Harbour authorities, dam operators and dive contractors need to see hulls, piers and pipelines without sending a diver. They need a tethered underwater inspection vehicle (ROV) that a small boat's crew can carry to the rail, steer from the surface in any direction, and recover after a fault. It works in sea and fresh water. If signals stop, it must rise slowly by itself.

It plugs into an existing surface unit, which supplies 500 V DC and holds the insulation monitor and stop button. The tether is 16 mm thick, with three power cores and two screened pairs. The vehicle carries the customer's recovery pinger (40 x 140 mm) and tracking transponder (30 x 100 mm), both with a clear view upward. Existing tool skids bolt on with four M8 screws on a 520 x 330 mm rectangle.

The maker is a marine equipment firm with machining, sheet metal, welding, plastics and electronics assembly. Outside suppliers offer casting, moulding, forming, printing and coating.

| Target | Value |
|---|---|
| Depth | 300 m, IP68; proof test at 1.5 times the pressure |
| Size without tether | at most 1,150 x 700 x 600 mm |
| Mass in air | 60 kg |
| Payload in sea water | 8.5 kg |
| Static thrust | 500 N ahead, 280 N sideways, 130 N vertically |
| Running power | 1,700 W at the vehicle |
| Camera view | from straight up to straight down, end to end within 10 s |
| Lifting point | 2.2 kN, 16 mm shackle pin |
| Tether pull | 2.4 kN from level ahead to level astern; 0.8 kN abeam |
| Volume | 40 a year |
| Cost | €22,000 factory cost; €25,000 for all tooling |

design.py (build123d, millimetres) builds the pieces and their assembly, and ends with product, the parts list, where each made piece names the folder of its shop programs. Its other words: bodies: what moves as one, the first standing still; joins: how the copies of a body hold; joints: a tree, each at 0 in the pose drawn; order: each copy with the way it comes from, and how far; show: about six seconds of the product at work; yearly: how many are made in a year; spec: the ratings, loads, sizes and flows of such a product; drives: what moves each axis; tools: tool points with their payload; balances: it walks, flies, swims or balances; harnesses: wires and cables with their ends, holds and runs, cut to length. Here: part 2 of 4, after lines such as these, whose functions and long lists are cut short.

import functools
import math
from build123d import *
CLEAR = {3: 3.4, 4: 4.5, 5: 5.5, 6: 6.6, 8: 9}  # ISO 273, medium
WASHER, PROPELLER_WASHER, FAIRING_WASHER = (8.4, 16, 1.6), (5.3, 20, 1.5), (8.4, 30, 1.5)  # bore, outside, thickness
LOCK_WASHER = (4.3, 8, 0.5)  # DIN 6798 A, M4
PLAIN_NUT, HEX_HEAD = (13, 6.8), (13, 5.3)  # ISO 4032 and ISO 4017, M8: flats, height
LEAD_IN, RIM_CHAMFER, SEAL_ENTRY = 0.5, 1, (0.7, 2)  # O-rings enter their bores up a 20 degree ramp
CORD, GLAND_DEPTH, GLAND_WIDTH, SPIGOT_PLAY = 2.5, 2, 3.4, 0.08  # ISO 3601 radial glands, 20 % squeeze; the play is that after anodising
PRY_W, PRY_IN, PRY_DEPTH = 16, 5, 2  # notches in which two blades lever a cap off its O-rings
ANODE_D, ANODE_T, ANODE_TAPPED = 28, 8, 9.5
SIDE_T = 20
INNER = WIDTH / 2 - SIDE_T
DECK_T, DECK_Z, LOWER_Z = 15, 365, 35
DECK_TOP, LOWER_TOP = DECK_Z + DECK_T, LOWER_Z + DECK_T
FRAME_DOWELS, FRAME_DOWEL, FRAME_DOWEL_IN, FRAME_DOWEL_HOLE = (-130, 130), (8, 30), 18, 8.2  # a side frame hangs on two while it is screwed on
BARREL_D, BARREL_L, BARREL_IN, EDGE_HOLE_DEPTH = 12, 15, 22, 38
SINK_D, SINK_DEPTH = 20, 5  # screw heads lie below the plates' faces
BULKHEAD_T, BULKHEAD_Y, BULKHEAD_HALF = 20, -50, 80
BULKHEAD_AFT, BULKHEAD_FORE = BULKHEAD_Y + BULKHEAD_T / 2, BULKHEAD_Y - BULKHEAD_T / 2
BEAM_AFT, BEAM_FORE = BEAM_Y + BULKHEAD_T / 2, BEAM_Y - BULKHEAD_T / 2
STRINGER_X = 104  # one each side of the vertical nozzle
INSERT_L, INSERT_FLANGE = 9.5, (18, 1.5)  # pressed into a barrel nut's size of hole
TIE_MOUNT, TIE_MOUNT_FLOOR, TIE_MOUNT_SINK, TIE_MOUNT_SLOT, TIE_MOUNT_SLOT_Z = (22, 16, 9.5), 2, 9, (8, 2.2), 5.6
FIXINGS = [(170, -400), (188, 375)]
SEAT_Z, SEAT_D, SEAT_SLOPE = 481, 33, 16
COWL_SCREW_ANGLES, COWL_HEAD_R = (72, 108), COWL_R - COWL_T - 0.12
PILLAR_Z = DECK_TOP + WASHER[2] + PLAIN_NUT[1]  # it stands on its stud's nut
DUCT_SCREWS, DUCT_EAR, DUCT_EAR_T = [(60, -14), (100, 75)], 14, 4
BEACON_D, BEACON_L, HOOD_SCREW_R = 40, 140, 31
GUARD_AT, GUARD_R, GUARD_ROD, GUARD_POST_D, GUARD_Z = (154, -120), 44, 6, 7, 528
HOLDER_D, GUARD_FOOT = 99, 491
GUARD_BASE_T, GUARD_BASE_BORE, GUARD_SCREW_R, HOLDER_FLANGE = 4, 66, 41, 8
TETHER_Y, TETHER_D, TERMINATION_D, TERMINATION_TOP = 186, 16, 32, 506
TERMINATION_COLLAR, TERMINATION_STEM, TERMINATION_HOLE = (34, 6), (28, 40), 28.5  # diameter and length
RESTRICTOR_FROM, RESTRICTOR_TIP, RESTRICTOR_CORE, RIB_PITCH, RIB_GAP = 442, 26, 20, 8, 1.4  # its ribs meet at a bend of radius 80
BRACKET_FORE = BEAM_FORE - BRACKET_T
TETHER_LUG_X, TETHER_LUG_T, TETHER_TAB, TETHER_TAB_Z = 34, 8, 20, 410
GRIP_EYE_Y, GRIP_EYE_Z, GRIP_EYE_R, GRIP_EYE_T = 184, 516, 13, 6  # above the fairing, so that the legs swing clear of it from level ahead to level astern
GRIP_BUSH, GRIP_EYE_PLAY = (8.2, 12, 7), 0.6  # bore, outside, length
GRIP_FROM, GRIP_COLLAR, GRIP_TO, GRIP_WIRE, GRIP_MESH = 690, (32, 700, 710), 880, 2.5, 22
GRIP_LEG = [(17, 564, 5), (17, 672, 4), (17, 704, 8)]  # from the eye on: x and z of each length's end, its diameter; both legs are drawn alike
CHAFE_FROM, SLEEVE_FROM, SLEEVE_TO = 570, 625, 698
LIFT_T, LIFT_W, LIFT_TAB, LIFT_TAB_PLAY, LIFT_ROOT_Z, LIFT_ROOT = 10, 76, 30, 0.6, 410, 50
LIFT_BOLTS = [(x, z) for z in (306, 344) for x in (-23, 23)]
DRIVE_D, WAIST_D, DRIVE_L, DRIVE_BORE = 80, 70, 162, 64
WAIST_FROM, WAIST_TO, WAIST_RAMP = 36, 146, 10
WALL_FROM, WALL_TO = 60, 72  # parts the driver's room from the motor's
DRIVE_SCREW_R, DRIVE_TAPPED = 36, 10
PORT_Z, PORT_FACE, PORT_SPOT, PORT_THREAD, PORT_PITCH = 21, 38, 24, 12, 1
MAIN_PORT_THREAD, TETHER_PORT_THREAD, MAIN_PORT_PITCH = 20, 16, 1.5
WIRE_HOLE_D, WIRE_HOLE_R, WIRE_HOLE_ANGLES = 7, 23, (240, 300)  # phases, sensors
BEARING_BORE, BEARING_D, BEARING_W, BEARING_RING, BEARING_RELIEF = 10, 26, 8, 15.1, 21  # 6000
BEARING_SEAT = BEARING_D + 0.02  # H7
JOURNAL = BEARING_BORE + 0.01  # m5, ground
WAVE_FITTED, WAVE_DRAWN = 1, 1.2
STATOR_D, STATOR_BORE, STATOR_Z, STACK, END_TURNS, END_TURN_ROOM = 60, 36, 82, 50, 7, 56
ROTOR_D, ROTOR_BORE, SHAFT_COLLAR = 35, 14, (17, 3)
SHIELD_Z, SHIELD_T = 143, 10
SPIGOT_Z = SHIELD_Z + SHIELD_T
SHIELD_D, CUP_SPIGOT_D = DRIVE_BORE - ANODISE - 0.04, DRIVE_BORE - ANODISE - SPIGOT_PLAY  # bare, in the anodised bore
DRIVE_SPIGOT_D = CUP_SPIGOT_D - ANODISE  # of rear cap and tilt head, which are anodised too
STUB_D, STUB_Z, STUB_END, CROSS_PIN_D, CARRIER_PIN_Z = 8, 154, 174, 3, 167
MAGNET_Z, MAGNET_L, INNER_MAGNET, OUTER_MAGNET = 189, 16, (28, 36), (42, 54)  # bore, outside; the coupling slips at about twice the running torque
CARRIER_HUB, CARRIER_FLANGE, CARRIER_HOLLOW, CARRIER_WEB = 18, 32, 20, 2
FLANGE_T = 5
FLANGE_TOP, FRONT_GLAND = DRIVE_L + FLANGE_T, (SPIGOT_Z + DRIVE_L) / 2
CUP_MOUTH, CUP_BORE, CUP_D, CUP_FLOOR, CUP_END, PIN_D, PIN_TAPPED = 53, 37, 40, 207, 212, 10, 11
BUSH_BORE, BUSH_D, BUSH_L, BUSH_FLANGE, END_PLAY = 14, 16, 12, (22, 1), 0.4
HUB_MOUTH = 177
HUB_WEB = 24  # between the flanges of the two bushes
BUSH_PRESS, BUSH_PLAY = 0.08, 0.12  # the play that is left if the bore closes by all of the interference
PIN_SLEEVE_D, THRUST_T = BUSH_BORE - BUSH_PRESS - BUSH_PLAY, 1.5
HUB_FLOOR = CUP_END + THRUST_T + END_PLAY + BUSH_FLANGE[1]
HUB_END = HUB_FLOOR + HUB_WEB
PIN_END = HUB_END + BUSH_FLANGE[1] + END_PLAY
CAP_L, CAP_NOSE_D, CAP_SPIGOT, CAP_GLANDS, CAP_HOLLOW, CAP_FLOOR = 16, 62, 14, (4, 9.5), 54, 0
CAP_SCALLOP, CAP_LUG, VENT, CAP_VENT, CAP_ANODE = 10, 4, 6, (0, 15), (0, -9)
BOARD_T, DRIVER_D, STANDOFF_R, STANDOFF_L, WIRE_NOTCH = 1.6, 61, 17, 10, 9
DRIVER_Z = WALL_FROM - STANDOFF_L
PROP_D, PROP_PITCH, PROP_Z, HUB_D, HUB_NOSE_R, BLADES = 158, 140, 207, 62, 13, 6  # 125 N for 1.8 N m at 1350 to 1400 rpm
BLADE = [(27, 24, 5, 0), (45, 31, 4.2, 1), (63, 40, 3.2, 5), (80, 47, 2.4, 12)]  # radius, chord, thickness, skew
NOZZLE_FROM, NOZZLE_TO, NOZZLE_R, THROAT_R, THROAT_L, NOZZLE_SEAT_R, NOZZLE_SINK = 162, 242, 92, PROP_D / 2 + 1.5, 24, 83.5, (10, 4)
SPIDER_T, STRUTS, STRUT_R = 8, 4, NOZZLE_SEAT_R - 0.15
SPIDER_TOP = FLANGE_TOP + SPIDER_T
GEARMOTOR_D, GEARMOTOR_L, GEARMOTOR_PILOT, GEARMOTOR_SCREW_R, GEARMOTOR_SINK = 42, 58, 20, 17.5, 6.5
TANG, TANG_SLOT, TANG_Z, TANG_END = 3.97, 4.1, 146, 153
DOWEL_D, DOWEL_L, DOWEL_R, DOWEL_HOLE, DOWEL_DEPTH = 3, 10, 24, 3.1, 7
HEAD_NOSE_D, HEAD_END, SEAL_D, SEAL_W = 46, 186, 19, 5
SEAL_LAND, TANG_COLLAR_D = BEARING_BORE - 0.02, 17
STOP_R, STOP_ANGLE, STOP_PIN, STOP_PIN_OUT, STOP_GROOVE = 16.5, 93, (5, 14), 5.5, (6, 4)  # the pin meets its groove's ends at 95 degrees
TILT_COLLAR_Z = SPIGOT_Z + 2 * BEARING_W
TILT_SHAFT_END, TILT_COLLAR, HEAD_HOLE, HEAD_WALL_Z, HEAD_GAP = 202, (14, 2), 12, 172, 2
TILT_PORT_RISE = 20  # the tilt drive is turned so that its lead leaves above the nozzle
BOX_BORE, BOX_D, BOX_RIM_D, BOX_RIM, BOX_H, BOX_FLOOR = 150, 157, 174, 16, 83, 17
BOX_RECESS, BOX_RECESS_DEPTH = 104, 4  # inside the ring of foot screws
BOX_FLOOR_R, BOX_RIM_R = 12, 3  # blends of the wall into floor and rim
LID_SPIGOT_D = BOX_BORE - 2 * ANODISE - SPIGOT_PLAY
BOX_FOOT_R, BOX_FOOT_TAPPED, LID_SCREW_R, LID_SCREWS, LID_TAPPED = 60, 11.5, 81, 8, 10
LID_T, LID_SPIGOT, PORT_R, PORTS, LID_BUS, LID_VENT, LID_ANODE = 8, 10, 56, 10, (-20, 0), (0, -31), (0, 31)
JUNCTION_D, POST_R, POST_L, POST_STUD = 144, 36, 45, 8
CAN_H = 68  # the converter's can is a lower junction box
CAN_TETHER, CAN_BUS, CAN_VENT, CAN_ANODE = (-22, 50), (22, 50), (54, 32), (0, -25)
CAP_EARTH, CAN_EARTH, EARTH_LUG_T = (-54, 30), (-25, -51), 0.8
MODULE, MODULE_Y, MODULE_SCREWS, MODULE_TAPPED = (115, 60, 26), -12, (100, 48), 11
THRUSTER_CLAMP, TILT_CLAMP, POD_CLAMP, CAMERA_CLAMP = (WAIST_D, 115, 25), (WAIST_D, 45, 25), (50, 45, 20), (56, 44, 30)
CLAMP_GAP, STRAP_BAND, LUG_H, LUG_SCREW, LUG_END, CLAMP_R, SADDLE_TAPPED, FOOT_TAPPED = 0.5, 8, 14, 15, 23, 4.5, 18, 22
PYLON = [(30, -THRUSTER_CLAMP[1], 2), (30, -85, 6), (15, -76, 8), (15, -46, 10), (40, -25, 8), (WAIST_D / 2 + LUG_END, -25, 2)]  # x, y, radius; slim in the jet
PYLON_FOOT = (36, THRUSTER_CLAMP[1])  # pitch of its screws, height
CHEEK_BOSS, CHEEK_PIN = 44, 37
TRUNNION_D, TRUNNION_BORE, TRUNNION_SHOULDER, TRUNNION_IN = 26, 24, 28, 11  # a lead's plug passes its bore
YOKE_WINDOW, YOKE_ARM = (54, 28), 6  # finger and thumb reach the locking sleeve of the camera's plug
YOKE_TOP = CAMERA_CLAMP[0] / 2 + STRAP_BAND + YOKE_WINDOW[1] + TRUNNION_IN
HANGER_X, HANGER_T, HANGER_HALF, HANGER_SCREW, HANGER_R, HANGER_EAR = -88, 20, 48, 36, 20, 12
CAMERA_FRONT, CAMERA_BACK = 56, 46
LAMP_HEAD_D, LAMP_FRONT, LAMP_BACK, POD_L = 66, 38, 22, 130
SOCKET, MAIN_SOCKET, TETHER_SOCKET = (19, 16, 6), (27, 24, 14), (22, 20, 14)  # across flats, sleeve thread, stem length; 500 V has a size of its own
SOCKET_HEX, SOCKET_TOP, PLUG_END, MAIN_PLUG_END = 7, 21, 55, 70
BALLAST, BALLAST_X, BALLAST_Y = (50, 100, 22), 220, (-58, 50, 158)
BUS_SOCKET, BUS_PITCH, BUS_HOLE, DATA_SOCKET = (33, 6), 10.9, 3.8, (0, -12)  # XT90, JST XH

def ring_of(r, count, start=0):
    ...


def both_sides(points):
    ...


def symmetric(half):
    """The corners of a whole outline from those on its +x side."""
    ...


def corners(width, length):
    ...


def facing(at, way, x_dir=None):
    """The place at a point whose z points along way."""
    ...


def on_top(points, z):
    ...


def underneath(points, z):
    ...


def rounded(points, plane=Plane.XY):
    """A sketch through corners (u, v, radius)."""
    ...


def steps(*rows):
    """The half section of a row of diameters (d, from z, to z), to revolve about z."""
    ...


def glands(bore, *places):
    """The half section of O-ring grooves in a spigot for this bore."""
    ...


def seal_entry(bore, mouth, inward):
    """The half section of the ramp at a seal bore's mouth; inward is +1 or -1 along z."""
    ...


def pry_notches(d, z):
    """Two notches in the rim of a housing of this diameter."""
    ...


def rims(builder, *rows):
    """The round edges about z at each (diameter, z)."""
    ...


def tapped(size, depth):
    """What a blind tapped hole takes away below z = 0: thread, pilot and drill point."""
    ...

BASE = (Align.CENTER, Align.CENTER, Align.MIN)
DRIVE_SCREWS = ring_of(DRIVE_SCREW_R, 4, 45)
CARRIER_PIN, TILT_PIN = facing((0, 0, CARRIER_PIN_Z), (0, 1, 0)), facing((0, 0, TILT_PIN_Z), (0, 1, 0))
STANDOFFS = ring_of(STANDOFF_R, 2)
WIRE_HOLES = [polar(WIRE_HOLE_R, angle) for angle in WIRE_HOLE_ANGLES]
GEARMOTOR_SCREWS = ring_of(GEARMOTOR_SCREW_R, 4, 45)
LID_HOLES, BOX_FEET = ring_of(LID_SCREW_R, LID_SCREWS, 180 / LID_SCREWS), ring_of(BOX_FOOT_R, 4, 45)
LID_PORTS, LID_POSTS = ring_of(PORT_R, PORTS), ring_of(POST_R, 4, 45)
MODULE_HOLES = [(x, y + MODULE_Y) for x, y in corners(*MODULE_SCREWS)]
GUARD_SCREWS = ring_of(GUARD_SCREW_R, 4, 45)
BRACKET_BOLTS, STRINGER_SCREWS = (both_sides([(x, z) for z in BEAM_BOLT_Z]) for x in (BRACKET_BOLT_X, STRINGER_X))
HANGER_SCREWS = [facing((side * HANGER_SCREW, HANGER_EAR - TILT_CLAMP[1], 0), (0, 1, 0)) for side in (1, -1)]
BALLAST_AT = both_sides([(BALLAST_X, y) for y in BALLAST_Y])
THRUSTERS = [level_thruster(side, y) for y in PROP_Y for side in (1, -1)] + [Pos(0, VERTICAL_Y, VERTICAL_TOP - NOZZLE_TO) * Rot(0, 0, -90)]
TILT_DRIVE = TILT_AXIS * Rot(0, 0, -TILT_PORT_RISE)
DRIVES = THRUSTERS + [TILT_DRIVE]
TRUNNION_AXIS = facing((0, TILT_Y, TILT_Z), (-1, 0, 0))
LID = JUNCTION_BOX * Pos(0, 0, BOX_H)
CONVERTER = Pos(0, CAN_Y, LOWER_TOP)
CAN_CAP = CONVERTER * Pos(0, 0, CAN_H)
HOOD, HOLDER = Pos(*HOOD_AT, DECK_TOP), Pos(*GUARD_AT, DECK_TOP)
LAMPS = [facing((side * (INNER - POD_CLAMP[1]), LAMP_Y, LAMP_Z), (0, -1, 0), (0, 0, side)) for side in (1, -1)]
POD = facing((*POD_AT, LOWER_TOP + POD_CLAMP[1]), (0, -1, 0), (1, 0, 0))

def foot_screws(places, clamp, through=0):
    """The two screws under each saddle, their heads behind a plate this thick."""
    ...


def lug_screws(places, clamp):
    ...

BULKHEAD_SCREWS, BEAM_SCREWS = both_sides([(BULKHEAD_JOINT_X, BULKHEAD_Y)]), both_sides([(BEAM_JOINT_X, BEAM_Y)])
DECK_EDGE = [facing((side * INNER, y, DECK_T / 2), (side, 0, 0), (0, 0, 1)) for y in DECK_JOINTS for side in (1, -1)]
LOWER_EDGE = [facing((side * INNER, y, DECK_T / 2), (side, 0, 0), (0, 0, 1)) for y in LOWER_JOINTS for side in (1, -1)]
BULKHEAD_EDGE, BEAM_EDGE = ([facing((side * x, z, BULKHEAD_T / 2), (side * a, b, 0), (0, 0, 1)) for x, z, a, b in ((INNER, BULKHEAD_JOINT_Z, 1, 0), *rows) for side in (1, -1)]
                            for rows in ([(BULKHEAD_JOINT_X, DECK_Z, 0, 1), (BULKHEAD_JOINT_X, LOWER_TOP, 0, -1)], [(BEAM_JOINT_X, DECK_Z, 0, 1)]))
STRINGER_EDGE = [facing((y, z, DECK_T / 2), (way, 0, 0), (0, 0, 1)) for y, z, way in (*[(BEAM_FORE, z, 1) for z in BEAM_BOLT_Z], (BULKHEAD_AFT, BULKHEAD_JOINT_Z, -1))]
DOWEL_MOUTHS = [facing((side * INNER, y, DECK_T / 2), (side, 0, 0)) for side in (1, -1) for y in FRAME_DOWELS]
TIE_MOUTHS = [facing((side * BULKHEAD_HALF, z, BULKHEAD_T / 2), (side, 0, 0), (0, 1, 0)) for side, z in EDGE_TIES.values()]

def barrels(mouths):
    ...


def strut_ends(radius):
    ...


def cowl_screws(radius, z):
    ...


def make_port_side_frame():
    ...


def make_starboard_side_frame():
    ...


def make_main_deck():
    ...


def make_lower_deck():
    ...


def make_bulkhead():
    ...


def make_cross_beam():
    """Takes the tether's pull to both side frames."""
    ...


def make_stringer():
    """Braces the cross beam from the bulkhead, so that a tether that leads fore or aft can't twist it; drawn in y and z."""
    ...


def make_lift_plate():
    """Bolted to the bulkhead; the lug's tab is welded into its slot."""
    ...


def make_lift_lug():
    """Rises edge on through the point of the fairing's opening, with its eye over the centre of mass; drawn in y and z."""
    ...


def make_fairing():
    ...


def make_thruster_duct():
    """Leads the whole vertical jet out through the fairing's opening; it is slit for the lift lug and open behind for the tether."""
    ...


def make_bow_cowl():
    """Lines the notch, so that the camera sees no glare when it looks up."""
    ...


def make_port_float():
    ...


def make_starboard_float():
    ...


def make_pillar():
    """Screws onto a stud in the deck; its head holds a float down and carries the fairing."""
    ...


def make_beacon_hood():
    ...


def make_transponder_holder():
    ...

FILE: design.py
def make_guard_post():
    with BuildPart() as post:
        Cylinder(GUARD_POST_D / 2, GUARD_Z - GUARD_ROD / 2 - GUARD_FOOT, align=BASE)
    return post.part


def guard_base_outline():
    with BuildSketch(mode=Mode.PRIVATE) as outline:
        Circle(HOLDER_D / 2)
        Circle(GUARD_BASE_BORE / 2, mode=Mode.SUBTRACT)
    return outline.sketch


def make_guard_base():
    with BuildPart() as base:
        extrude(guard_base_outline(), GUARD_BASE_T)
        with Locations(*GUARD_SCREWS):
            Hole(4 / 2)
    return base.part


# ================================================================ Drive units
def make_drive_housing():
    """Pressure housing of the five thrusters and of the tilt drive."""
    seat = WALL_TO - BEARING_W - WAVE_FITTED
    with BuildPart() as housing:
        with BuildSketch(Plane.XZ):
            Polygon((0, 0), (DRIVE_D / 2, 0), (DRIVE_D / 2, WAIST_FROM), (WAIST_D / 2, WAIST_FROM + WAIST_RAMP), (WAIST_D / 2, WAIST_TO - WAIST_RAMP),
                    (DRIVE_D / 2, WAIST_TO), (DRIVE_D / 2, DRIVE_L), (0, DRIVE_L), align=None)
        revolve()
        revolve(steps((DRIVE_BORE, 0, WALL_FROM), (BEARING_RELIEF, WALL_FROM, seat), (BEARING_SEAT, seat, WALL_TO), (END_TURN_ROOM, WALL_TO, STATOR_Z),
                      (STATOR_D, STATOR_Z, SHIELD_Z), (DRIVE_BORE, SHIELD_Z, DRIVE_L)), mode=Mode.SUBTRACT)
        for mouth, inward in ((0, 1), (DRIVE_L, -1)):
            revolve(seal_entry(DRIVE_BORE, mouth, inward), mode=Mode.SUBTRACT)
        chamfer(rims(housing, (DRIVE_D, 0), (DRIVE_D, DRIVE_L), (STATOR_D, SHIELD_Z), (BEARING_D, WALL_TO)), LEAD_IN)
        for z in (0, DRIVE_L):
            extrude(pry_notches(DRIVE_D, z), PRY_DEPTH, both=True, mode=Mode.SUBTRACT)
        with Locations(*on_top(DRIVE_SCREWS, DRIVE_L), *underneath(DRIVE_SCREWS, 0)):
            add(tapped(4, DRIVE_TAPPED), mode=Mode.SUBTRACT)
        for points, d in ((STANDOFFS, 3), (WIRE_HOLES, WIRE_HOLE_D)):
            with Locations(*underneath(points, WALL_FROM)):
                Hole(d / 2, WALL_TO - WALL_FROM)
        with Locations(facing((0, PORT_FACE, PORT_Z), (0, 1, 0))):
            Cylinder(PORT_SPOT / 2, DRIVE_D / 2, align=BASE, mode=Mode.SUBTRACT)
            Hole(PORT_THREAD / 2, PORT_FACE / 2)
    return housing.part


def make_rear_cap():
    with BuildPart() as cap:
        revolve(rounded([(0, -CAP_L, 0), (CAP_NOSE_D / 2, -CAP_L, 8), (DRIVE_D / 2, -FLANGE_T, 0), (DRIVE_D / 2, 0, 0), (0, 0, 0)], Plane.XZ))
        revolve(steps((DRIVE_SPIGOT_D, 0, CAP_SPIGOT)))
        revolve(steps((CAP_HOLLOW, CAP_FLOOR, CAP_SPIGOT)), mode=Mode.SUBTRACT)
        revolve(glands(DRIVE_BORE, *CAP_GLANDS), mode=Mode.SUBTRACT)
        chamfer(rims(cap, (DRIVE_SPIGOT_D, CAP_SPIGOT), (CAP_HOLLOW, CAP_SPIGOT)), LEAD_IN)
        with Locations(CAP_VENT):
            Hole(VENT / 2)
        with Locations(*underneath([CAP_ANODE], -CAP_L)):
            add(tapped(5, ANODE_TAPPED), mode=Mode.SUBTRACT)
        with Locations(*underneath(DRIVE_SCREWS, -CAP_L)):
            CounterBoreHole(CLEAR[4] / 2, CAP_SCALLOP / 2, CAP_L - CAP_LUG)
    return cap.part


def make_bearing_shield():
    with BuildPart() as shield:
        revolve(steps((SHIELD_D, SHIELD_Z, SPIGOT_Z)))
        revolve(steps((BEARING_SEAT, SHIELD_Z, SHIELD_Z + BEARING_W), (BEARING_RELIEF, SHIELD_Z, SPIGOT_Z)), mode=Mode.SUBTRACT)
        chamfer(rims(shield, (SHIELD_D, SHIELD_Z), (SHIELD_D, SPIGOT_Z), (BEARING_D, SHIELD_Z)), LEAD_IN)
    return shield.part


def make_motor_shaft(grinding_stock=0):
    start, collar, journal = WALL_TO - BEARING_W, STATOR_Z + STACK, JOURNAL + grinding_stock
    with BuildPart() as shaft:
        revolve(steps((journal, start, STUB_Z), (ROTOR_BORE - 0.04, WALL_TO, SHIELD_Z), (SHAFT_COLLAR[0], collar, collar + SHAFT_COLLAR[1]), (STUB_D - 0.02, STUB_Z, STUB_END)))
        chamfer(rims(shaft, (journal, start), (journal, STUB_Z), (ROTOR_BORE, WALL_TO), (STUB_D, STUB_END)), LEAD_IN)
        with Locations(CARRIER_PIN):
            Hole(CROSS_PIN_D / 2)
    return shaft.part


def make_magnet_carrier():
    end = MAGNET_Z + MAGNET_L
    with BuildPart() as carrier:
        revolve(steps((CARRIER_HUB, STUB_Z, MAGNET_Z), (CARRIER_FLANGE, MAGNET_Z - CARRIER_WEB, MAGNET_Z), (INNER_MAGNET[0] - 0.08, MAGNET_Z, end)))
        revolve(steps((STUB_D, STUB_Z, end), (CARRIER_HOLLOW, MAGNET_Z + CARRIER_WEB, end)), mode=Mode.SUBTRACT)
        chamfer(rims(carrier, (CARRIER_HUB, STUB_Z), (STUB_D, STUB_Z), (INNER_MAGNET[0], end)), LEAD_IN)
        with Locations(CARRIER_PIN):
            Hole(CROSS_PIN_D / 2)
    return carrier.part


def make_sealing_cup():
    """Shuts the motor off from the sea between the two magnet rings; its pin carries the propeller's sleeve."""
    with BuildPart() as cup:
        revolve(steps((CUP_SPIGOT_D, SPIGOT_Z, DRIVE_L), (DRIVE_D, DRIVE_L, FLANGE_TOP), (CUP_D, FLANGE_TOP, CUP_END), (PIN_D - 0.03, CUP_END, PIN_END)))
        revolve(steps((CUP_MOUTH, SPIGOT_Z, DRIVE_L), (CUP_BORE, SPIGOT_Z, CUP_FLOOR)), mode=Mode.SUBTRACT)
        revolve(glands(DRIVE_BORE, FRONT_GLAND), mode=Mode.SUBTRACT)
        chamfer(rims(cup, (CUP_SPIGOT_D, SPIGOT_Z), (CUP_BORE, DRIVE_L), (CUP_D, CUP_END), (PIN_D, PIN_END)), LEAD_IN)
        with Locations((0, 0, PIN_END)):
            add(tapped(5, PIN_TAPPED), mode=Mode.SUBTRACT)
        with Locations(*on_top(DRIVE_SCREWS, FLANGE_TOP)):
            Hole(CLEAR[4] / 2)
    return cup.part


def make_pin_sleeve(grinding_stock=0):
    """The propeller's ground journal and thrust face: it wears, and is changed, in place of the cup."""
    journal = PIN_SLEEVE_D + grinding_stock
    with BuildPart() as sleeve:
        revolve(steps((BUSH_FLANGE[0], CUP_END, CUP_END + THRUST_T), (journal, CUP_END, PIN_END)))
        revolve(steps((PIN_D, CUP_END, PIN_END)), mode=Mode.SUBTRACT)
        chamfer(rims(sleeve, (PIN_D, CUP_END), (journal, PIN_END)), LEAD_IN)
    return sleeve.part


def make_propeller():
    """Blades of even section and constant pitch, which push alike both ways; the outer magnets are potted in the hub, centred on a mandrel."""
    with BuildPart(mode=Mode.PRIVATE) as blade:
        for radius, chord, thickness, skew in BLADE:
            with BuildSketch(Plane.YZ.offset(radius)):
                with Locations((skew, PROP_Z)):
                    Ellipse(chord / 2, thickness / 2, rotation=math.degrees(math.atan2(PROP_PITCH, 2 * math.pi * radius)))
        loft()
        Cylinder(PROP_D / 2, NOZZLE_TO, align=BASE, rotation=(0, 0, 180), mode=Mode.INTERSECT)
    with BuildPart() as propeller:
        revolve(steps((HUB_D, HUB_MOUTH, HUB_END)))
        fillet(rims(propeller, (HUB_D, HUB_END)), HUB_NOSE_R)
        with PolarLocations(0, BLADES, 180 / BLADES):
            add(blade.part)
        revolve(steps((OUTER_MAGNET[1] + 0.4, HUB_MOUTH, MAGNET_Z + MAGNET_L), (CUP_D + 3, MAGNET_Z, HUB_FLOOR), (BUSH_D, HUB_FLOOR, HUB_END)), mode=Mode.SUBTRACT)
        chamfer(rims(propeller, (BUSH_D, HUB_FLOOR), (BUSH_D, HUB_END)), LEAD_IN)
        with Locations(*on_top(ring_of(BUSH_FLANGE[0] / 2 + 4, 3), HUB_END)):  # water flushes the bushes and the magnet gap
            Hole(2, HUB_WEB)
    return propeller.part


def make_nozzle():
    """Polypropylene takes up no water, so the ring keeps its size on the spider."""
    with BuildPart() as nozzle:
        revolve(rounded([(NOZZLE_SEAT_R, NOZZLE_FROM, 4), (NOZZLE_R, NOZZLE_FROM, 4), (NOZZLE_R, SPIDER_TOP + 6, 0), (NOZZLE_R - 5, NOZZLE_TO, 1.5), (THROAT_R + 2.5, NOZZLE_TO, 1.5),
                         (THROAT_R, PROP_Z + THROAT_L / 2, 0), (THROAT_R, PROP_Z - THROAT_L / 2, 0), (NOZZLE_SEAT_R, SPIDER_TOP + 1, 0)], Plane.XZ))
        with Locations(*strut_ends(NOZZLE_R)):
            CounterBoreHole(CLEAR[4] / 2, NOZZLE_SINK[0] / 2, NOZZLE_SINK[1], NOZZLE_R - THROAT_R)
    return nozzle.part


def spider_outline():
    with BuildSketch(Plane.XY.offset(FLANGE_TOP), mode=Mode.PRIVATE) as outline:
        Circle(DRIVE_D / 2 + 1)
        with PolarLocations(0, STRUTS):
            Rectangle(STRUT_R, SPIDER_T, align=(Align.MIN, Align.CENTER))
        fillet([v for v in outline.vertices() if math.hypot(v.X, v.Y) < STRUT_R], 6)
        Circle(CUP_D / 2 + 0.2, mode=Mode.SUBTRACT)
    return outline.sketch


def make_nozzle_spider():
    """Clamps the sealing cup's flange and centres the nozzle on four struts."""
    with BuildPart() as spider:
        extrude(spider_outline(), SPIDER_T)
        with Locations(*on_top(DRIVE_SCREWS, SPIDER_TOP)):
            Hole(CLEAR[4] / 2)
        with Locations(*strut_ends(STRUT_R)):
            add(tapped(4, DRIVE_TAPPED), mode=Mode.SUBTRACT)
    return spider.part


def make_driver_board():
    """Its parts face the rear cap, so its x runs against the housing's."""
    with BuildPart() as board:
        with BuildSketch():
            Circle(DRIVER_D / 2)
            for x, y in WIRE_HOLES:
                SlotCenterPoint((-1.5 * x, 1.5 * y), (-x, y), WIRE_NOTCH, mode=Mode.SUBTRACT)
            with Locations(*STANDOFFS):
                Circle(3.2 / 2, mode=Mode.SUBTRACT)
        extrude(amount=BOARD_T)
    return board.part


def make_gearmotor_plate():
    with BuildPart() as plate:
        revolve(steps((SHIELD_D, SHIELD_Z, SPIGOT_Z)))
        revolve(steps((GEARMOTOR_PILOT, SHIELD_Z, SPIGOT_Z)), mode=Mode.SUBTRACT)
        chamfer(rims(plate, (SHIELD_D, SHIELD_Z), (SHIELD_D, SPIGOT_Z), (GEARMOTOR_PILOT, SHIELD_Z)), LEAD_IN)
        with Locations(*on_top(GEARMOTOR_SCREWS, SPIGOT_Z)):
            CounterBoreHole(CLEAR[3] / 2, GEARMOTOR_SINK / 2, SHIELD_T / 2)
        with Locations((DOWEL_R, 0, SPIGOT_Z)):
            Hole(DOWEL_HOLE / 2)
    return plate.part


def make_tilt_head():
    """Holds the tilt shaft's two bearings behind its two seals; a groove in its nose bounds the tilt."""
    with BuildPart() as head:
        revolve(steps((DRIVE_SPIGOT_D, SPIGOT_Z, DRIVE_L), (DRIVE_D, DRIVE_L, FLANGE_TOP), (HEAD_NOSE_D, FLANGE_TOP, HEAD_END)))
        revolve(steps((BEARING_SEAT, SPIGOT_Z, TILT_COLLAR_Z), (BEARING_RELIEF, SPIGOT_Z, HEAD_WALL_Z), (HEAD_HOLE, SPIGOT_Z, HEAD_END),
                      (SEAL_D, HEAD_END - 2 * SEAL_W, HEAD_END)), mode=Mode.SUBTRACT)
        revolve(glands(DRIVE_BORE, FRONT_GLAND), mode=Mode.SUBTRACT)
        chamfer(rims(head, (DRIVE_SPIGOT_D, SPIGOT_Z), (BEARING_D, SPIGOT_Z), (HEAD_NOSE_D, HEAD_END), (SEAL_D, HEAD_END)), LEAD_IN)
        with Locations(*on_top(DRIVE_SCREWS, FLANGE_TOP)):
            Hole(CLEAR[4] / 2)
        with Locations(*underneath([(DOWEL_R, 0)], SPIGOT_Z)):
            Hole(DOWEL_D / 2, DOWEL_DEPTH)
        with BuildSketch(Plane.XY.offset(HEAD_END)):  # for the stop pin
            with BuildLine(mode=Mode.PRIVATE):
                travel = CenterArc((0, 0), STOP_R, 180 + TILT_PORT_RISE - STOP_ANGLE, 2 * STOP_ANGLE)
            SlotArc(travel, STOP_GROOVE[0])
        extrude(amount=-STOP_GROOVE[1], mode=Mode.SUBTRACT)
    return head.part


def make_tang_collar():
    """Hoops the tilt shaft's slotted end, so that the gearmotor's tang can't spread it."""
    end = SPIGOT_Z - LEAD_IN
    with BuildPart() as collar:
        revolve(steps((TANG_COLLAR_D, TANG_Z, end)))
        revolve(steps((JOURNAL + 0.04, TANG_Z, end)), mode=Mode.SUBTRACT)
        chamfer(rims(collar, (TANG_COLLAR_D, TANG_Z), (TANG_COLLAR_D, end), (JOURNAL, end)), LEAD_IN)
    return collar.part


def make_tilt_shaft(grinding_stock=0):
    journal, land = JOURNAL + grinding_stock, SEAL_LAND + grinding_stock
    with BuildPart() as shaft:
        revolve(steps((journal, TANG_Z, TILT_COLLAR_Z), (TILT_COLLAR[0], TILT_COLLAR_Z, TILT_COLLAR_Z + TILT_COLLAR[1]), (land, TILT_COLLAR_Z, TILT_SHAFT_END)))
        chamfer(rims(shaft, (journal, TANG_Z), (land, TILT_SHAFT_END)), LEAD_IN)
        with Locations((0, 0, TANG_Z)):  # for the gearmotor's tang
            Box(TANG_SLOT, ROTOR_BORE, TANG_END - TANG_Z, align=BASE, mode=Mode.SUBTRACT)
        with Locations(TILT_PIN):
            Hole(CROSS_PIN_D / 2)
    return shaft.part


# ================================================================ Clamps
def saddle(bore, height, thickness, flank=None, pitch=None):
    """The fixed half of a split clamp: the bore lies along z, the foot toward -y."""
    r = bore / 2
    with BuildPart() as block:
        with BuildSketch():
            add(rounded(symmetric([*(flank or [(r + LUG_END, -height, 2)]), (r + LUG_END, -CLAMP_GAP, 2)])))
            Circle(r, mode=Mode.SUBTRACT)
        extrude(amount=thickness / 2, both=True)
        with Locations(*foot_screws([Pos()], (pitch or bore, height))):
            add(tapped(8, FOOT_TAPPED), mode=Mode.SUBTRACT)
        with Locations(*[facing((side * (r + LUG_SCREW), -CLAMP_GAP, 0), (0, 1, 0)) for side in (1, -1)]):
            add(tapped(6, SADDLE_TAPPED), mode=Mode.SUBTRACT)
    return block.part


def strap_outline(bore, boss=0):
    """The loose half of a split clamp, with a boss up to this height."""
    r = bore / 2
    with BuildSketch(mode=Mode.PRIVATE) as outline:
        Circle(r + STRAP_BAND)
        RectangleRounded(2 * (r + LUG_END), 2 * LUG_H, 2)
        if boss:
            RectangleRounded(CHEEK_BOSS, 2 * boss, 2)
        fillet([v for v in outline.vertices() if abs(math.hypot(v.X, v.Y) - r - STRAP_BAND) < 0.01], CLAMP_R)
        Circle(r, mode=Mode.SUBTRACT)
        split(bisect_by=Plane.ZX.offset(CLAMP_GAP))
    return outline.sketch


def strap(clamp, hole=CLEAR[6], boss=0):
    with BuildPart() as band:
        extrude(strap_outline(clamp[0], boss), clamp[2] / 2, both=True)
        with Locations(*lug_screws([Pos()], clamp)):
            Hole(hole / 2, LUG_H)
    return band.part


def make_thruster_saddle():
    return saddle(*THRUSTER_CLAMP, PYLON, PYLON_FOOT[0])


def make_tilt_saddle():
    return saddle(*TILT_CLAMP)


def make_pod_saddle():
    return saddle(*POD_CLAMP)


def make_drive_strap():
    return strap(THRUSTER_CLAMP)


def make_pod_strap():
    return strap(POD_CLAMP)


def make_drive_cheek():
    """The half of the camera platform that sits on the tilt shaft."""
    height = CAMERA_CLAMP[1]
    with BuildPart() as cheek:
        add(strap(CAMERA_CLAMP, 6, height))
        with Locations(facing((0, height, 0), (0, 1, 0))):
            CounterSinkHole(BEARING_BORE / 2, BEARING_BORE / 2 + LEAD_IN, height, 90)
        with Locations((0, CHEEK_PIN)):
            Hole(CROSS_PIN_D / 2)
        with Locations(facing((STOP_R, height, 0), (0, 1, 0))):
            Hole(STOP_PIN[0] / 2, STOP_PIN[1] - STOP_PIN_OUT)
    return cheek.part


def make_idle_cheek():
    """The loose half of the camera platform: an open yoke that carries the trunnion beyond the locking sleeve of the camera's plug."""
    r, (width, length) = CAMERA_CLAMP[0] / 2, YOKE_WINDOW
    arm = width / 2 + YOKE_ARM
    with BuildPart() as cheek:
        with BuildSketch():
            add(rounded(symmetric([(r + LUG_END, CLAMP_GAP, 0), (r + LUG_END, LUG_H, 2), (arm, LUG_H, CLAMP_R), (arm, YOKE_TOP, CLAMP_R + YOKE_ARM)])))
            Circle(r, mode=Mode.SUBTRACT)
            with Locations((0, r + STRAP_BAND + length / 2)):
                RectangleRounded(width, length, CLAMP_R, mode=Mode.SUBTRACT)
        extrude(amount=CAMERA_CLAMP[2] / 2, both=True)
        with Locations(*lug_screws([Pos()], CAMERA_CLAMP)):
            Hole(CLEAR[6] / 2, LUG_H)
        with Locations(facing((0, YOKE_TOP, 0), (0, 1, 0))):
            CounterSinkHole(TRUNNION_D / 2, TRUNNION_D / 2 + LEAD_IN, YOKE_TOP, 90)
    return cheek.part


def make_trunnion():
    """Hollow: the camera's plug goes in and out through it, and the lead leaves along the tilt axis."""
    start, end = YOKE_TOP - TRUNNION_IN, HANGER_T / 2 - HANGER_X
    with BuildPart() as trunnion:
        revolve(steps((TRUNNION_D - 0.04, start, YOKE_TOP), (TRUNNION_SHOULDER, YOKE_TOP, end - HANGER_T - 1), (TRUNNION_D - 0.2, end - HANGER_T - 1, end)))
        revolve(steps((TRUNNION_BORE, start, end)), mode=Mode.SUBTRACT)
        chamfer(rims(trunnion, (TRUNNION_D, start), (TRUNNION_D - 0.2, end)), LEAD_IN)
    return trunnion.part


def make_trunnion_hanger():
    """The plain bearing on the far side of the camera. It is screwed on from below, so the camera comes out with floats and tilt drive in place."""
    foot, ear = -TILT_CLAMP[1], HANGER_EAR - TILT_CLAMP[1]
    with BuildPart() as hanger:
        extrude(rounded(symmetric([(HANGER_HALF, foot, 2), (HANGER_HALF, ear, 2), (HANGER_R, ear, 6.5), (HANGER_R, HANGER_R, 16)])), HANGER_T / 2, both=True)
        Hole(TRUNNION_D / 2)
        with Locations(*HANGER_SCREWS):
            Hole(CLEAR[8] / 2, HANGER_EAR)
    return hanger.part

# ================================================================ Junction box and converter
def pot(height, studs=()):
    """A pressure housing that stands on the lower deck."""
    with BuildPart() as box:
        revolve(steps((BOX_D, 0, height), (BOX_RIM_D, height - BOX_RIM, height)))
        revolve(steps((BOX_RECESS, 0, BOX_RECESS_DEPTH), (BOX_BORE, BOX_FLOOR, height)), mode=Mode.SUBTRACT)
        fillet(rims(box, (BOX_BORE, BOX_FLOOR)), BOX_FLOOR_R)
        fillet(rims(box, (BOX_D, height - BOX_RIM)), BOX_RIM_R)
        revolve(seal_entry(BOX_BORE, height, -1), mode=Mode.SUBTRACT)
        chamfer(rims(box, (BOX_D, 0), (BOX_RIM_D, height)), RIM_CHAMFER)
        extrude(pry_notches(BOX_RIM_D, height), -PRY_DEPTH, mode=Mode.SUBTRACT)
        with Locations(*on_top(LID_HOLES, height)):
            add(tapped(5, LID_TAPPED), mode=Mode.SUBTRACT)
        with Locations(*underneath(BOX_FEET, 0)):
            add(tapped(6, BOX_FOOT_TAPPED), mode=Mode.SUBTRACT)
        for stud in on_top(studs, BOX_FLOOR):
            with Locations(stud):
                add(tapped(4, DRIVE_TAPPED), mode=Mode.SUBTRACT)
    return box.part


def pot_lid(ports, anode, inside, depth):
    """A pot's lid with its ports (places, thread), its anode's thread, and the M4 threads under it."""
    with BuildPart() as lid:
        revolve(steps((LID_SPIGOT_D, -LID_SPIGOT, 0), (BOX_RIM_D, 0, LID_T)))
        revolve(glands(BOX_BORE, -LID_SPIGOT / 2), mode=Mode.SUBTRACT)
        chamfer(rims(lid, (LID_SPIGOT_D, -LID_SPIGOT), (BOX_RIM_D, LID_T)), RIM_CHAMFER)
        for points, d in ((LID_HOLES, CLEAR[5]), *ports):
            with Locations(*on_top(points, LID_T)):
                Hole(d / 2)
        with Locations((*anode, LID_T)):
            add(tapped(5, ANODE_TAPPED), mode=Mode.SUBTRACT)
        with Locations(*underneath(inside, -LID_SPIGOT)):
            add(tapped(4, depth), mode=Mode.SUBTRACT)
    return lid.part


def make_junction_box():
    return pot(BOX_H)


def make_junction_lid():
    return pot_lid([(LID_PORTS, PORT_THREAD), ([LID_BUS], MAIN_PORT_THREAD), ([LID_VENT], VENT)], LID_ANODE, LID_POSTS, DRIVE_TAPPED)


def make_junction_board():
    with BuildPart() as board:
        Cylinder(JUNCTION_D / 2, BOARD_T, align=BASE)
        with Locations(*LID_POSTS):
            Hole(4.3 / 2)
        with Locations(BUS_SOCKET), GridLocations(0, BUS_PITCH, 1, 2):
            Hole(BUS_HOLE / 2)
    return board.part


def make_converter_can():
    return pot(CAN_H, [CAN_EARTH])


def make_converter_cap():
    """The module is screwed flat under it, on paste, and the sea cools its top."""
    return pot_lid([([CAN_TETHER], TETHER_PORT_THREAD), ([CAN_BUS], MAIN_PORT_THREAD), ([CAN_VENT], VENT)], CAN_ANODE, [*MODULE_HOLES, CAP_EARTH], MODULE_TAPPED)


# ================================================================ Bought parts
SOCKET_HEADS = {3: (5.5, 2.5), 4: (7, 3), 5: (8.5, 4), 6: (10, 5), 8: (13, 6)}  # ISO 4762: head, key
BUTTON_HEADS = {4: (7.6, 2.2, 2.5), 5: (9.5, 2.75, 3), 6: (10.5, 3.3, 4), 8: (14, 4.4, 5)}  # ISO 7380: head, height, key
COLLARS = {4: (9.4, 0.8), 6: (13.6, 1.2), 8: (17.8, 1.5)}  # ISO 7380-2
LOCK_NUT = (13, 6.8, 9.2)  # ISO 7040, M8: flats, metal, overall


def hexagon(flats, z):
    with BuildSketch(Plane.XY.offset(z), mode=Mode.PRIVATE) as sketch:
        RegularPolygon(flats / 2, 6, major_radius=False)
    return sketch.sketch


def make_socket_screw(size, length):
    head, key = SOCKET_HEADS[size]
    with BuildPart() as screw:
        revolve(steps((size, -length, 0), (head, 0, size)))
        extrude(hexagon(key, size), -0.55 * size, mode=Mode.SUBTRACT)
    return screw.part


def make_button_screw(size, length, collar=False):
    head, height, key = BUTTON_HEADS[size]
    with BuildPart() as screw:
        with BuildSketch(Plane.XZ):
            with BuildLine():
                edge = Polyline((0.23 * head, height), (0, height), (0, -length), (size / 2, -length), (size / 2, 0), (head / 2, 0), (head / 2, 0.15 * height))
                RadiusArc(edge @ 1, edge @ 0, -0.6 * head)
            make_face()
        revolve()
        if collar:
            Cylinder(COLLARS[size][0] / 2, COLLARS[size][1], align=BASE)
        extrude(hexagon(key, height), -0.6 * height, mode=Mode.SUBTRACT)
    return screw.part


def make_hex_bolt(size, length, flats, height):
    with BuildPart() as bolt:
        revolve(steps((size, -length, 0)))
        extrude(hexagon(flats, 0), height)
    return bolt.part


def make_set_screw(size, length):
    with BuildPart() as screw:
        revolve(steps((size, -length, 0)))
        chamfer(rims(screw, (size, -length)), 0.12 * size)
        extrude(hexagon(size / 2, 0), -0.4 * length, mode=Mode.SUBTRACT)
    return screw.part


def make_tapping_screw():
    with BuildPart() as screw:
        with BuildSketch(Plane.XZ):
            Polygon((0, -16), (0.4, -16), (2.1, -12.6), (2.1, 0), (4, 0), (4, 2), (2.6, 3.5), (0, 3.5), align=None)
        revolve()
    return screw.part


def make_nut(size, flats, metal, overall=0):
    with BuildPart() as nut:
        extrude(hexagon(flats, 0), metal)
        Cylinder(0.44 * flats, overall or metal, align=BASE)
        Hole(size / 2)
    return nut.part


def make_ring(bore, outside, length, edge=0):
    """A washer, sleeve, magnet ring or bearing ring standing on z = 0."""
    with BuildPart() as ring:
        Cylinder(outside / 2, length, align=BASE)
        Hole(bore / 2)
        if edge:
            chamfer(ring.edges().filter_by(GeomType.CIRCLE), edge)
    return ring.part


def make_lock_washer():
    _, outside, thickness = LOCK_WASHER
    with BuildPart() as washer:
        add(make_ring(*LOCK_WASHER))
        with PolarLocations(outside / 2, 11):
            Box(2, 0.4, thickness, align=BASE, mode=Mode.SUBTRACT)
    return washer.part


def gland_root(bore):
    return bore - 2 * GLAND_DEPTH


def make_o_ring(bore):
    """As stretched into its groove."""
    with BuildPart() as ring:
        Torus((gland_root(bore) + CORD) / 2, CORD / 2)
    return ring.part


def make_barrel_nut():
    with BuildPart() as nut:
        Cylinder(BARREL_D / 2, BARREL_L, rotation=(0, 90, 0))
        Hole(8 / 2)
        with Locations((BARREL_L / 2, 0, 0)):
            Box(3, 1.5, BARREL_D, mode=Mode.SUBTRACT)
    return nut.part


def make_insert():
    """z = 0 is the underside of its flange."""
    with BuildPart() as insert:
        revolve(steps((BARREL_D, -INSERT_L, 0), (INSERT_FLANGE[0], 0, INSERT_FLANGE[1])))
        chamfer(rims(insert, (BARREL_D, -INSERT_L)), LEAD_IN)
        Hole(8 / 2)
    return insert.part


def make_standoff(size, flats, length, stud):
    with BuildPart() as standoff:
        extrude(hexagon(flats, 0), length)
        revolve(steps((size, -stud, 0)))
        revolve(steps((size, length - 2 * size - 1, length)), mode=Mode.SUBTRACT)
    return standoff.part


def make_vent_plug():
    with BuildPart() as plug:
        revolve(steps((VENT, -7, 0), (2 * VENT, 0, 4)))
        extrude(hexagon(4, 4), -3, mode=Mode.SUBTRACT)
    return plug.part


def make_stator():
    with BuildPart() as stator:
        revolve(steps((STATOR_D - 0.05, 0, STACK), (END_TURN_ROOM - 2, -END_TURNS, STACK + END_TURNS)))
        Hole(STATOR_BORE / 2)
        chamfer(rims(stator, (STATOR_D, 0), (STATOR_D, STACK)), LEAD_IN)
        fillet(stator.edges().group_by(Axis.Z)[0] + stator.edges().group_by(Axis.Z)[-1], 1.5)
        with PolarLocations(STATOR_BORE / 2, 12, 15):  # slot openings
            Box(4, 2, STACK, align=BASE, mode=Mode.SUBTRACT)
    return stator.part


def make_propeller_bush():
    with BuildPart() as bush:
        revolve(steps((BUSH_D + BUSH_PRESS, 0, BUSH_L), (BUSH_FLANGE[0], 0, BUSH_FLANGE[1])))
        Hole(BUSH_BORE / 2)
    return bush.part


def make_gearmotor():
    with BuildPart() as motor:
        revolve(steps((GEARMOTOR_D - 6, -GEARMOTOR_L, 0), (GEARMOTOR_D, -GEARMOTOR_L / 2, 0), (GEARMOTOR_PILOT - 0.05, 0, 2)))
        revolve(steps((8.05, -10, 2)), mode=Mode.SUBTRACT)
        with Locations(*GEARMOTOR_SCREWS):
            Hole(3 / 2, 7)
    return motor.part


def make_gearmotor_output():
    end = SHIELD_T - 0.5
    with BuildPart() as shaft:
        revolve(steps((8, -10, end)))
        with Locations(*both_sides([(TANG, 0, TANG_Z - SHIELD_Z - 0.5)])):
            Box(TANG, 8, end, align=BASE, mode=Mode.SUBTRACT)
    return shaft.part


def make_shaft_seal():
    lip = BEARING_BORE / 2 - 0.1
    with BuildPart() as seal:
        with BuildSketch(Plane.XZ):
            Polygon((lip + 0.6, 0), (SEAL_D / 2 - 0.4, 0), (SEAL_D / 2, 0.4), (SEAL_D / 2, SEAL_W), (SEAL_D / 2 - 1.5, SEAL_W), (SEAL_D / 2 - 1.5, 2),
                    (lip + 1.6, 2), (lip + 1, SEAL_W - 0.5), (lip, SEAL_W - 1), align=None)
        revolve()
    return seal.part


def make_connector(socket, thread):
    """A bulkhead connector; z = 0 is the housing's face."""
    flats, sleeve, stem = socket
    with BuildPart() as connector:
        extrude(hexagon(flats, 0), SOCKET_HEX)
        revolve(steps((thread, -stem, 0), (sleeve, 0, SOCKET_TOP)))
        with Locations(*on_top(ring_of(sleeve / 4, 4), SOCKET_TOP)):
            Hole(sleeve / 14, 8)
    return connector.part


def make_plug(socket, end):
    """A moulded plug with its locking sleeve, drawn where it sits on its connector."""
    sleeve, start, top = socket[1], SOCKET_HEX + 2, SOCKET_TOP + 10
    with BuildPart() as plug:
        revolve(steps((sleeve + 6, start, top)))
        with Locations((0, 0, top)):
            Cone(sleeve / 2, sleeve / 2 - 2.5, end - top, align=BASE)
        revolve(steps((sleeve, start, SOCKET_TOP)), mode=Mode.SUBTRACT)
        with PolarLocations(sleeve / 2 + 4, 8, 22.5):
            Cylinder(2, top, align=BASE, mode=Mode.SUBTRACT)
    return plug.part


def make_camera():
    d = CAMERA_CLAMP[0]
    with BuildPart() as camera:
        revolve(steps((d, -CAMERA_BACK, CAMERA_FRONT), (d + 8, CAMERA_FRONT - 22, CAMERA_FRONT)))
        fillet(rims(camera, (d, -CAMERA_BACK), (d + 8, CAMERA_FRONT)), 4)
        revolve(steps((d - 8, CAMERA_FRONT - 8, CAMERA_FRONT), (20, CAMERA_FRONT - 14, CAMERA_FRONT)), mode=Mode.SUBTRACT)
        with BuildSketch(Plane.XZ):  # its connector lies on the tilt axis
            RegularPolygon(SOCKET[0] / 2, 6, major_radius=False)
        extrude(amount=d / 2 + SOCKET_HEX)
        with Locations(Plane.XZ):
            Cylinder(SOCKET[1] / 2, d / 2 + SOCKET_TOP, align=BASE)
    return camera.part


def make_spring_pin(length):
    """ISO 8750, as fitted, about its middle."""
    with BuildPart() as pin:
        Cylinder(CROSS_PIN_D / 2, length)
        chamfer(pin.edges().filter_by(GeomType.CIRCLE), CROSS_PIN_D / 10)
        Hole(CROSS_PIN_D / 4)
    return pin.part


def make_dowel(d, length):
    with BuildPart() as dowel:
        Cylinder(d / 2, length, align=BASE)
        chamfer(dowel.edges().filter_by(GeomType.CIRCLE), d / 10)
    return dowel.part


def make_window(d, thickness):
    with BuildPart() as window:
        Cylinder(d / 2, thickness, align=BASE)
    return window.part


def make_lamp():
    with BuildPart() as lamp:
        revolve(steps((POD_CLAMP[0], -LAMP_BACK, LAMP_FRONT), (LAMP_HEAD_D, POD_CLAMP[2] / 2 + 2, LAMP_FRONT), (SOCKET[1], -LAMP_BACK - SOCKET_TOP, 0)))
        extrude(hexagon(SOCKET[0], -LAMP_BACK), -SOCKET_HEX)
        chamfer(rims(lamp, (POD_CLAMP[0], -LAMP_BACK), (LAMP_HEAD_D, LAMP_FRONT)), 2)
        revolve(glands(LAMP_HEAD_D, LAMP_FRONT - 20, LAMP_FRONT - 13), mode=Mode.SUBTRACT)  # cooling grooves
        revolve(steps((LAMP_HEAD_D - 12, LAMP_FRONT - 8, LAMP_FRONT)), mode=Mode.SUBTRACT)
    return lamp.part


def make_navigation_pod():
    with BuildPart() as pod:
        revolve(steps((POD_CLAMP[0], -POD_L / 2, POD_L / 2), (SOCKET[1], -POD_L / 2 - SOCKET_TOP, POD_L / 2 + 6)))
        extrude(hexagon(SOCKET[0], -POD_L / 2), -SOCKET_HEX)
        chamfer(rims(pod, (POD_CLAMP[0], -POD_L / 2), (POD_CLAMP[0], POD_L / 2)), 2)
        with Locations((0, 0, POD_L / 2 + 6)):  # the depth sensor's port
            Hole(2, 5)
    return pod.part


def make_beacon(d, length):
    with BuildPart() as beacon:
        Cylinder(d / 2, length, align=BASE)
        fillet(beacon.edges().filter_by(GeomType.CIRCLE), 3)
    return beacon.part


def make_converter_module():
    """It hangs from its baseplate at z = 0."""
    with BuildPart() as module:
        Box(*MODULE, align=(Align.CENTER, Align.CENTER, Align.MAX))
        fillet(module.edges().filter_by(Axis.Z), 2)
        with Locations(*corners(*MODULE_SCREWS)):
            Hole(CLEAR[4] / 2)
    return module.part


def make_tie_mount():
    """A cable tie passes under its two bridges, over the head of its screw."""
    length, _, height = TIE_MOUNT
    with BuildPart() as mount:
        Box(*TIE_MOUNT, align=BASE)
        fillet(mount.edges().filter_by(Axis.Z), 3)
        with Locations((0, 0, TIE_MOUNT_SLOT_Z)):
            Box(length, *TIE_MOUNT_SLOT, align=BASE, mode=Mode.SUBTRACT)
        with Locations((0, 0, height)):
            CounterBoreHole(CLEAR[4] / 2, TIE_MOUNT_SINK / 2, height - TIE_MOUNT_FLOOR)
    return mount.part


def make_ballast():
    with BuildPart() as block:
        Box(*BALLAST, align=BASE)
        chamfer(block.edges().group_by(Axis.Z)[-1], 3)
        Hole(CLEAR[8] / 2)
    return block.part


def make_termination():
    """The moulded splice of tether and tail, ending in a ribbed bend restrictor. Its stem slides in the deck and lifts, so that only the grip takes the pull."""
    root, top = RESTRICTOR_FROM - DECK_TOP, TERMINATION_TOP - DECK_TOP
    with BuildPart() as termination:
        revolve(steps((TERMINATION_STEM[0], -TERMINATION_STEM[1], 0), (TERMINATION_COLLAR[0], 0, TERMINATION_COLLAR[1]), (TERMINATION_D, 0, root)))
        with Locations((0, 0, root)):
            Cone(TERMINATION_D / 2, RESTRICTOR_TIP / 2, top - root, align=BASE)
        fillet(rims(termination, (RESTRICTOR_TIP, top), (TERMINATION_STEM[0], -TERMINATION_STEM[1])), 3)
        with BuildSketch(Plane.XZ):
            with Locations(*[(RESTRICTOR_CORE / 2, z) for z in range(root, top, RIB_PITCH)]):
                Rectangle(TERMINATION_D / 2, RIB_GAP, align=Align.MIN)
        revolve(mode=Mode.SUBTRACT)
    return termination.part


def weave(start, end, plain=0):
    """An open braid round the tether, closed for this length at its start."""
    r = TETHER_D / 2 + GRIP_WIRE
    with BuildPart(mode=Mode.PRIVATE) as braid:
        revolve(steps((2 * r, start, end)))
        revolve(steps((TETHER_D, start, end)), mode=Mode.SUBTRACT)
        for plane, first in ((Plane.XZ, 0.5), (Plane.YZ, 1)):
            with BuildSketch(plane):
                with Locations(*[(0, start + plain + (first + k) * GRIP_MESH) for k in range((end - start - plain) // GRIP_MESH - 1)]):
                    Polygon((7, 0), (0, 9), (-7, 0), (0, -9), align=None)
            extrude(amount=2 * r, both=True, mode=Mode.SUBTRACT)
    return braid.part


def make_chafe_sleeve():
    """Keeps the grip's legs off the tether's jacket; it is wrapped on, with its seam aft."""
    with BuildPart() as sleeve:
        add(weave(CHAFE_FROM, GRIP_FROM))
        Box(0.5, TETHER_D, GRIP_FROM, align=(Align.CENTER, Align.MIN, Align.MIN), mode=Mode.SUBTRACT)
    return sleeve.part


def make_tether_grip():
    """A woven wire stocking with a long leg, a ferrule and an eye to each side; the eyes swing on bushes, and the tether bends freely between the legs."""
    eye_x, eye_y = TETHER_LUG_X - GRIP_BUSH[2] / 2, GRIP_EYE_Y - TETHER_Y
    with BuildPart(mode=Mode.PRIVATE) as leg:
        with BuildSketch(Plane.YZ.offset(eye_x)):
            with Locations((eye_y, GRIP_EYE_Z)):
                Circle(GRIP_EYE_R)
                Circle((GRIP_BUSH[1] + GRIP_EYE_PLAY) / 2, mode=Mode.SUBTRACT)
        extrude(amount=GRIP_EYE_T / 2, both=True)
        foot = Vector(eye_x, eye_y, GRIP_EYE_Z + GRIP_EYE_R - 2)
        for x, z, d in GRIP_LEG:
            head = Vector(x, eye_y, z)
            with Locations(facing(foot, head - foot)):
                Cylinder(d / 2, (head - foot).length + 2, align=BASE)
            foot = head
    with BuildPart() as grip:
        add(weave(GRIP_FROM, GRIP_TO, GRIP_COLLAR[2] - GRIP_FROM))
        revolve(steps(GRIP_COLLAR))
        add(leg.part)
        mirror(leg.part, Plane.YZ)
        revolve(steps((TETHER_D, GRIP_FROM, GRIP_TO)), mode=Mode.SUBTRACT)
    return grip.part


# ================================================================ Assembly
def copies(piece, places):
    return [place * piece for place in places]


def within(units, places):
    """Each of these places in each of these units."""
    return [unit * place for unit in units for place in places]


def along(*heights):
    return [Pos(0, 0, z) for z in heights]


MAIN_DECK, LOWER_DECK = Pos(0, 0, DECK_Z), Pos(0, 0, LOWER_Z)
BULKHEAD, BEAM = (Pos(0, y, 0) * Rot(90, 0, 0) for y in (BULKHEAD_AFT, BEAM_AFT))
STRINGERS = [facing((side * STRINGER_X - DECK_T / 2, 0, 0), (1, 0, 0), (0, 1, 0)) for side in (1, -1)]
PLATE_EDGES = {"Lower deck-1": within([LOWER_DECK], LOWER_EDGE), "Main deck-1": within([MAIN_DECK], DECK_EDGE),
               "Bulkhead-1": within([BULKHEAD], BULKHEAD_EDGE), "Cross beam-1": within([BEAM], BEAM_EDGE),
               **{f"Stringer-{k}": within([place], STRINGER_EDGE) for k, place in enumerate(STRINGERS, 1)}}
EDGE_MOUTHS = sum(PLATE_EDGES.values(), [])
TIE_MOUNTS = within([BULKHEAD], TIE_MOUTHS)
SIDE_MOUTHS = [mouth for mouth in EDGE_MOUTHS if math.isclose(abs(mouth.position.X), INNER)]
DRIVE_PORT = facing((0, PORT_FACE, PORT_Z), (0, 1, 0), (1, 0, 0))
DRIVER = Pos(0, 0, DRIVER_Z) * Rot(0, 180, 0)
JUNCTION_BOARD = LID * Pos(0, 0, -LID_SPIGOT - POST_L - BOARD_T)
MOTOR_BEARINGS = within(THRUSTERS, along(WALL_TO - BEARING_W, SHIELD_Z)) + within([TILT_DRIVE], along(SPIGOT_Z, SPIGOT_Z + BEARING_W))
CONNECTORS = within(DRIVES, [DRIVE_PORT]) + within([LID], on_top(LID_PORTS, LID_T))
PLUGS = CONNECTORS + within(LAMPS, underneath([(0, 0)], -LAMP_BACK)) + within([POD], underneath([(0, 0)], -POD_L / 2)) + within([TRUNNION_AXIS], along(CAMERA_CLAMP[0] / 2))
MAIN_CONNECTORS, TETHER_CONNECTOR = [CAN_CAP * Pos(*CAN_BUS, LID_T), LID * Pos(*LID_BUS, LID_T)], CAN_CAP * Pos(*CAN_TETHER, LID_T)
MODULE_PLACE = CAN_CAP * Pos(0, MODULE_Y, -LID_SPIGOT)
EARTH_POINTS = within([CAN_CAP], underneath([CAP_EARTH], -LID_SPIGOT)) + within([CONVERTER], on_top([CAN_EARTH], BOX_FLOOR))
ANODES = within(DRIVES, underneath([CAP_ANODE], -CAP_L)) + [LID * Pos(*LID_ANODE, LID_T), CAN_CAP * Pos(*CAN_ANODE, LID_T)]
BRACKETS = [Pos(0, BEAM_FORE, 0) * Rot(90, 0, 0), Pos(0, BRACKET_FORE, 0) * Rot(90, 180, 0)]  # the starboard one is turned over
GRIP_BOLTS = [facing((side * (TETHER_LUG_X - GRIP_BUSH[2]), GRIP_EYE_Y, GRIP_EYE_Z), (-side, 0, 0)) for side in (1, -1)]  # their smooth heads face the tether
BRACKET_HEADS = [facing((x, BEAM_AFT, z), (0, 1, 0)) for x, z in BRACKET_BOLTS]

if __name__ == "__main__":
    assembly = Compound(children=[
        facing((INNER, 0, 0), (1, 0, 0), (0, 1, 0)) * make_port_side_frame(),  # Port side frame-1
        facing((-INNER, 0, 0), (-1, 0, 0), (0, -1, 0)) * make_starboard_side_frame(),  # Starboard side frame-1
        MAIN_DECK * make_main_deck(),  # Main deck-1
        LOWER_DECK * make_lower_deck(),  # Lower deck-1
        BULKHEAD * make_bulkhead(),  # Bulkhead-1
        BEAM * make_cross_beam(),  # Cross beam-1
        *copies(make_stringer(), STRINGERS),  # Stringer
        *copies(make_button_screw(8, 50, True), within(within(STRINGERS, STRINGER_EDGE), along(BULKHEAD_T))),  # Stringer screw
        *copies(make_dowel(*FRAME_DOWEL), within(within([MAIN_DECK], DOWEL_MOUTHS), along(-FRAME_DOWEL_IN))),  # Frame dowel
        *copies(make_barrel_nut(), barrels(EDGE_MOUTHS)),  # Barrel nut
        *copies(make_button_screw(8, 45, True), within(SIDE_MOUTHS, along(SIDE_T - SINK_DEPTH)) + underneath(BULKHEAD_SCREWS, LOWER_Z)),  # Frame screw
        *copies(make_button_screw(8, 50, True), underneath(BALLAST_AT, LOWER_Z)),  # Ballast screw
        *copies(make_button_screw(8, 40, True), [facing((x, BULKHEAD_FORE, z), (0, -1, 0)) for x, z in LIFT_BOLTS] + on_top(BULKHEAD_SCREWS + BEAM_SCREWS, DECK_TOP - SINK_DEPTH)),  # Bulkhead screw
        BULKHEAD * Pos(0, 0, -LIFT_T) * make_lift_plate(),  # Lift plate-1
        facing((-LIFT_T / 2, 0, 0), (1, 0, 0), (0, 1, 0)) * make_lift_lug(),  # Lift lug-1
        *copies(make_tie_mount(), TIE_MOUNTS),  # Tie mount
        *copies(make_tapping_screw(), within(TIE_MOUNTS, along(TIE_MOUNT_FLOOR))),  # Tie mount screw
        *copies(make_ballast(), on_top(BALLAST_AT, LOWER_TOP)),  # Ballast
        *copies(make_ring(*WASHER), on_top(BALLAST_AT, LOWER_TOP + BALLAST[2])),  # Ballast washer
        *copies(make_nut(8, *LOCK_NUT), on_top(BALLAST_AT, LOWER_TOP + BALLAST[2] + WASHER[2])),  # Ballast nut
        *copies(make_nut(8, *LOCK_NUT), [facing((x, BULKHEAD_AFT + LIFT_T, z), (0, 1, 0)) for x, z in LIFT_BOLTS]),  # Lift nut

        Pos() * make_fairing(),  # Fairing-1
        Pos() * make_port_float(),  # Port float-1
        Pos() * make_starboard_float(),  # Starboard float-1
        Pos() * make_bow_cowl(),  # Bow cowl-1
        *copies(make_tapping_screw(), cowl_screws(COWL_HEAD_R, DECK_Z + DECK_T / 2)),  # Cowl screw
        Pos() * make_thruster_duct(),  # Thruster duct-1
        *copies(make_tapping_screw(), on_top(both_sides(DUCT_SCREWS), DECK_TOP + DUCT_EAR_T)),  # Duct screw
        *copies(make_hex_bolt(8, 45, *HEX_HEAD), underneath(both_sides(FIXINGS), DECK_Z - WASHER[2])),  # Pillar stud
        *copies(make_ring(*WASHER), on_top(both_sides(FIXINGS), DECK_TOP) + underneath(both_sides(FIXINGS), DECK_Z)),  # Stud washer
        *copies(make_nut(8, *PLAIN_NUT), on_top(both_sides(FIXINGS), DECK_TOP + WASHER[2])),  # Stud nut
        *copies(make_pillar(), on_top(both_sides(FIXINGS), PILLAR_Z)),  # Pillar
        *copies(make_ring(*FAIRING_WASHER), on_top(both_sides(FIXINGS), SEAT_Z)),  # Fairing washer
        *copies(make_button_screw(8, 25), on_top(both_sides(FIXINGS), SEAT_Z + FAIRING_WASHER[2])),  # Fairing screw

        HOOD * make_beacon_hood(),  # Beacon hood-1
        HOOD * make_beacon(BEACON_D, BEACON_L),  # Recovery beacon-1
        HOLDER * make_transponder_holder(),  # Transponder holder-1
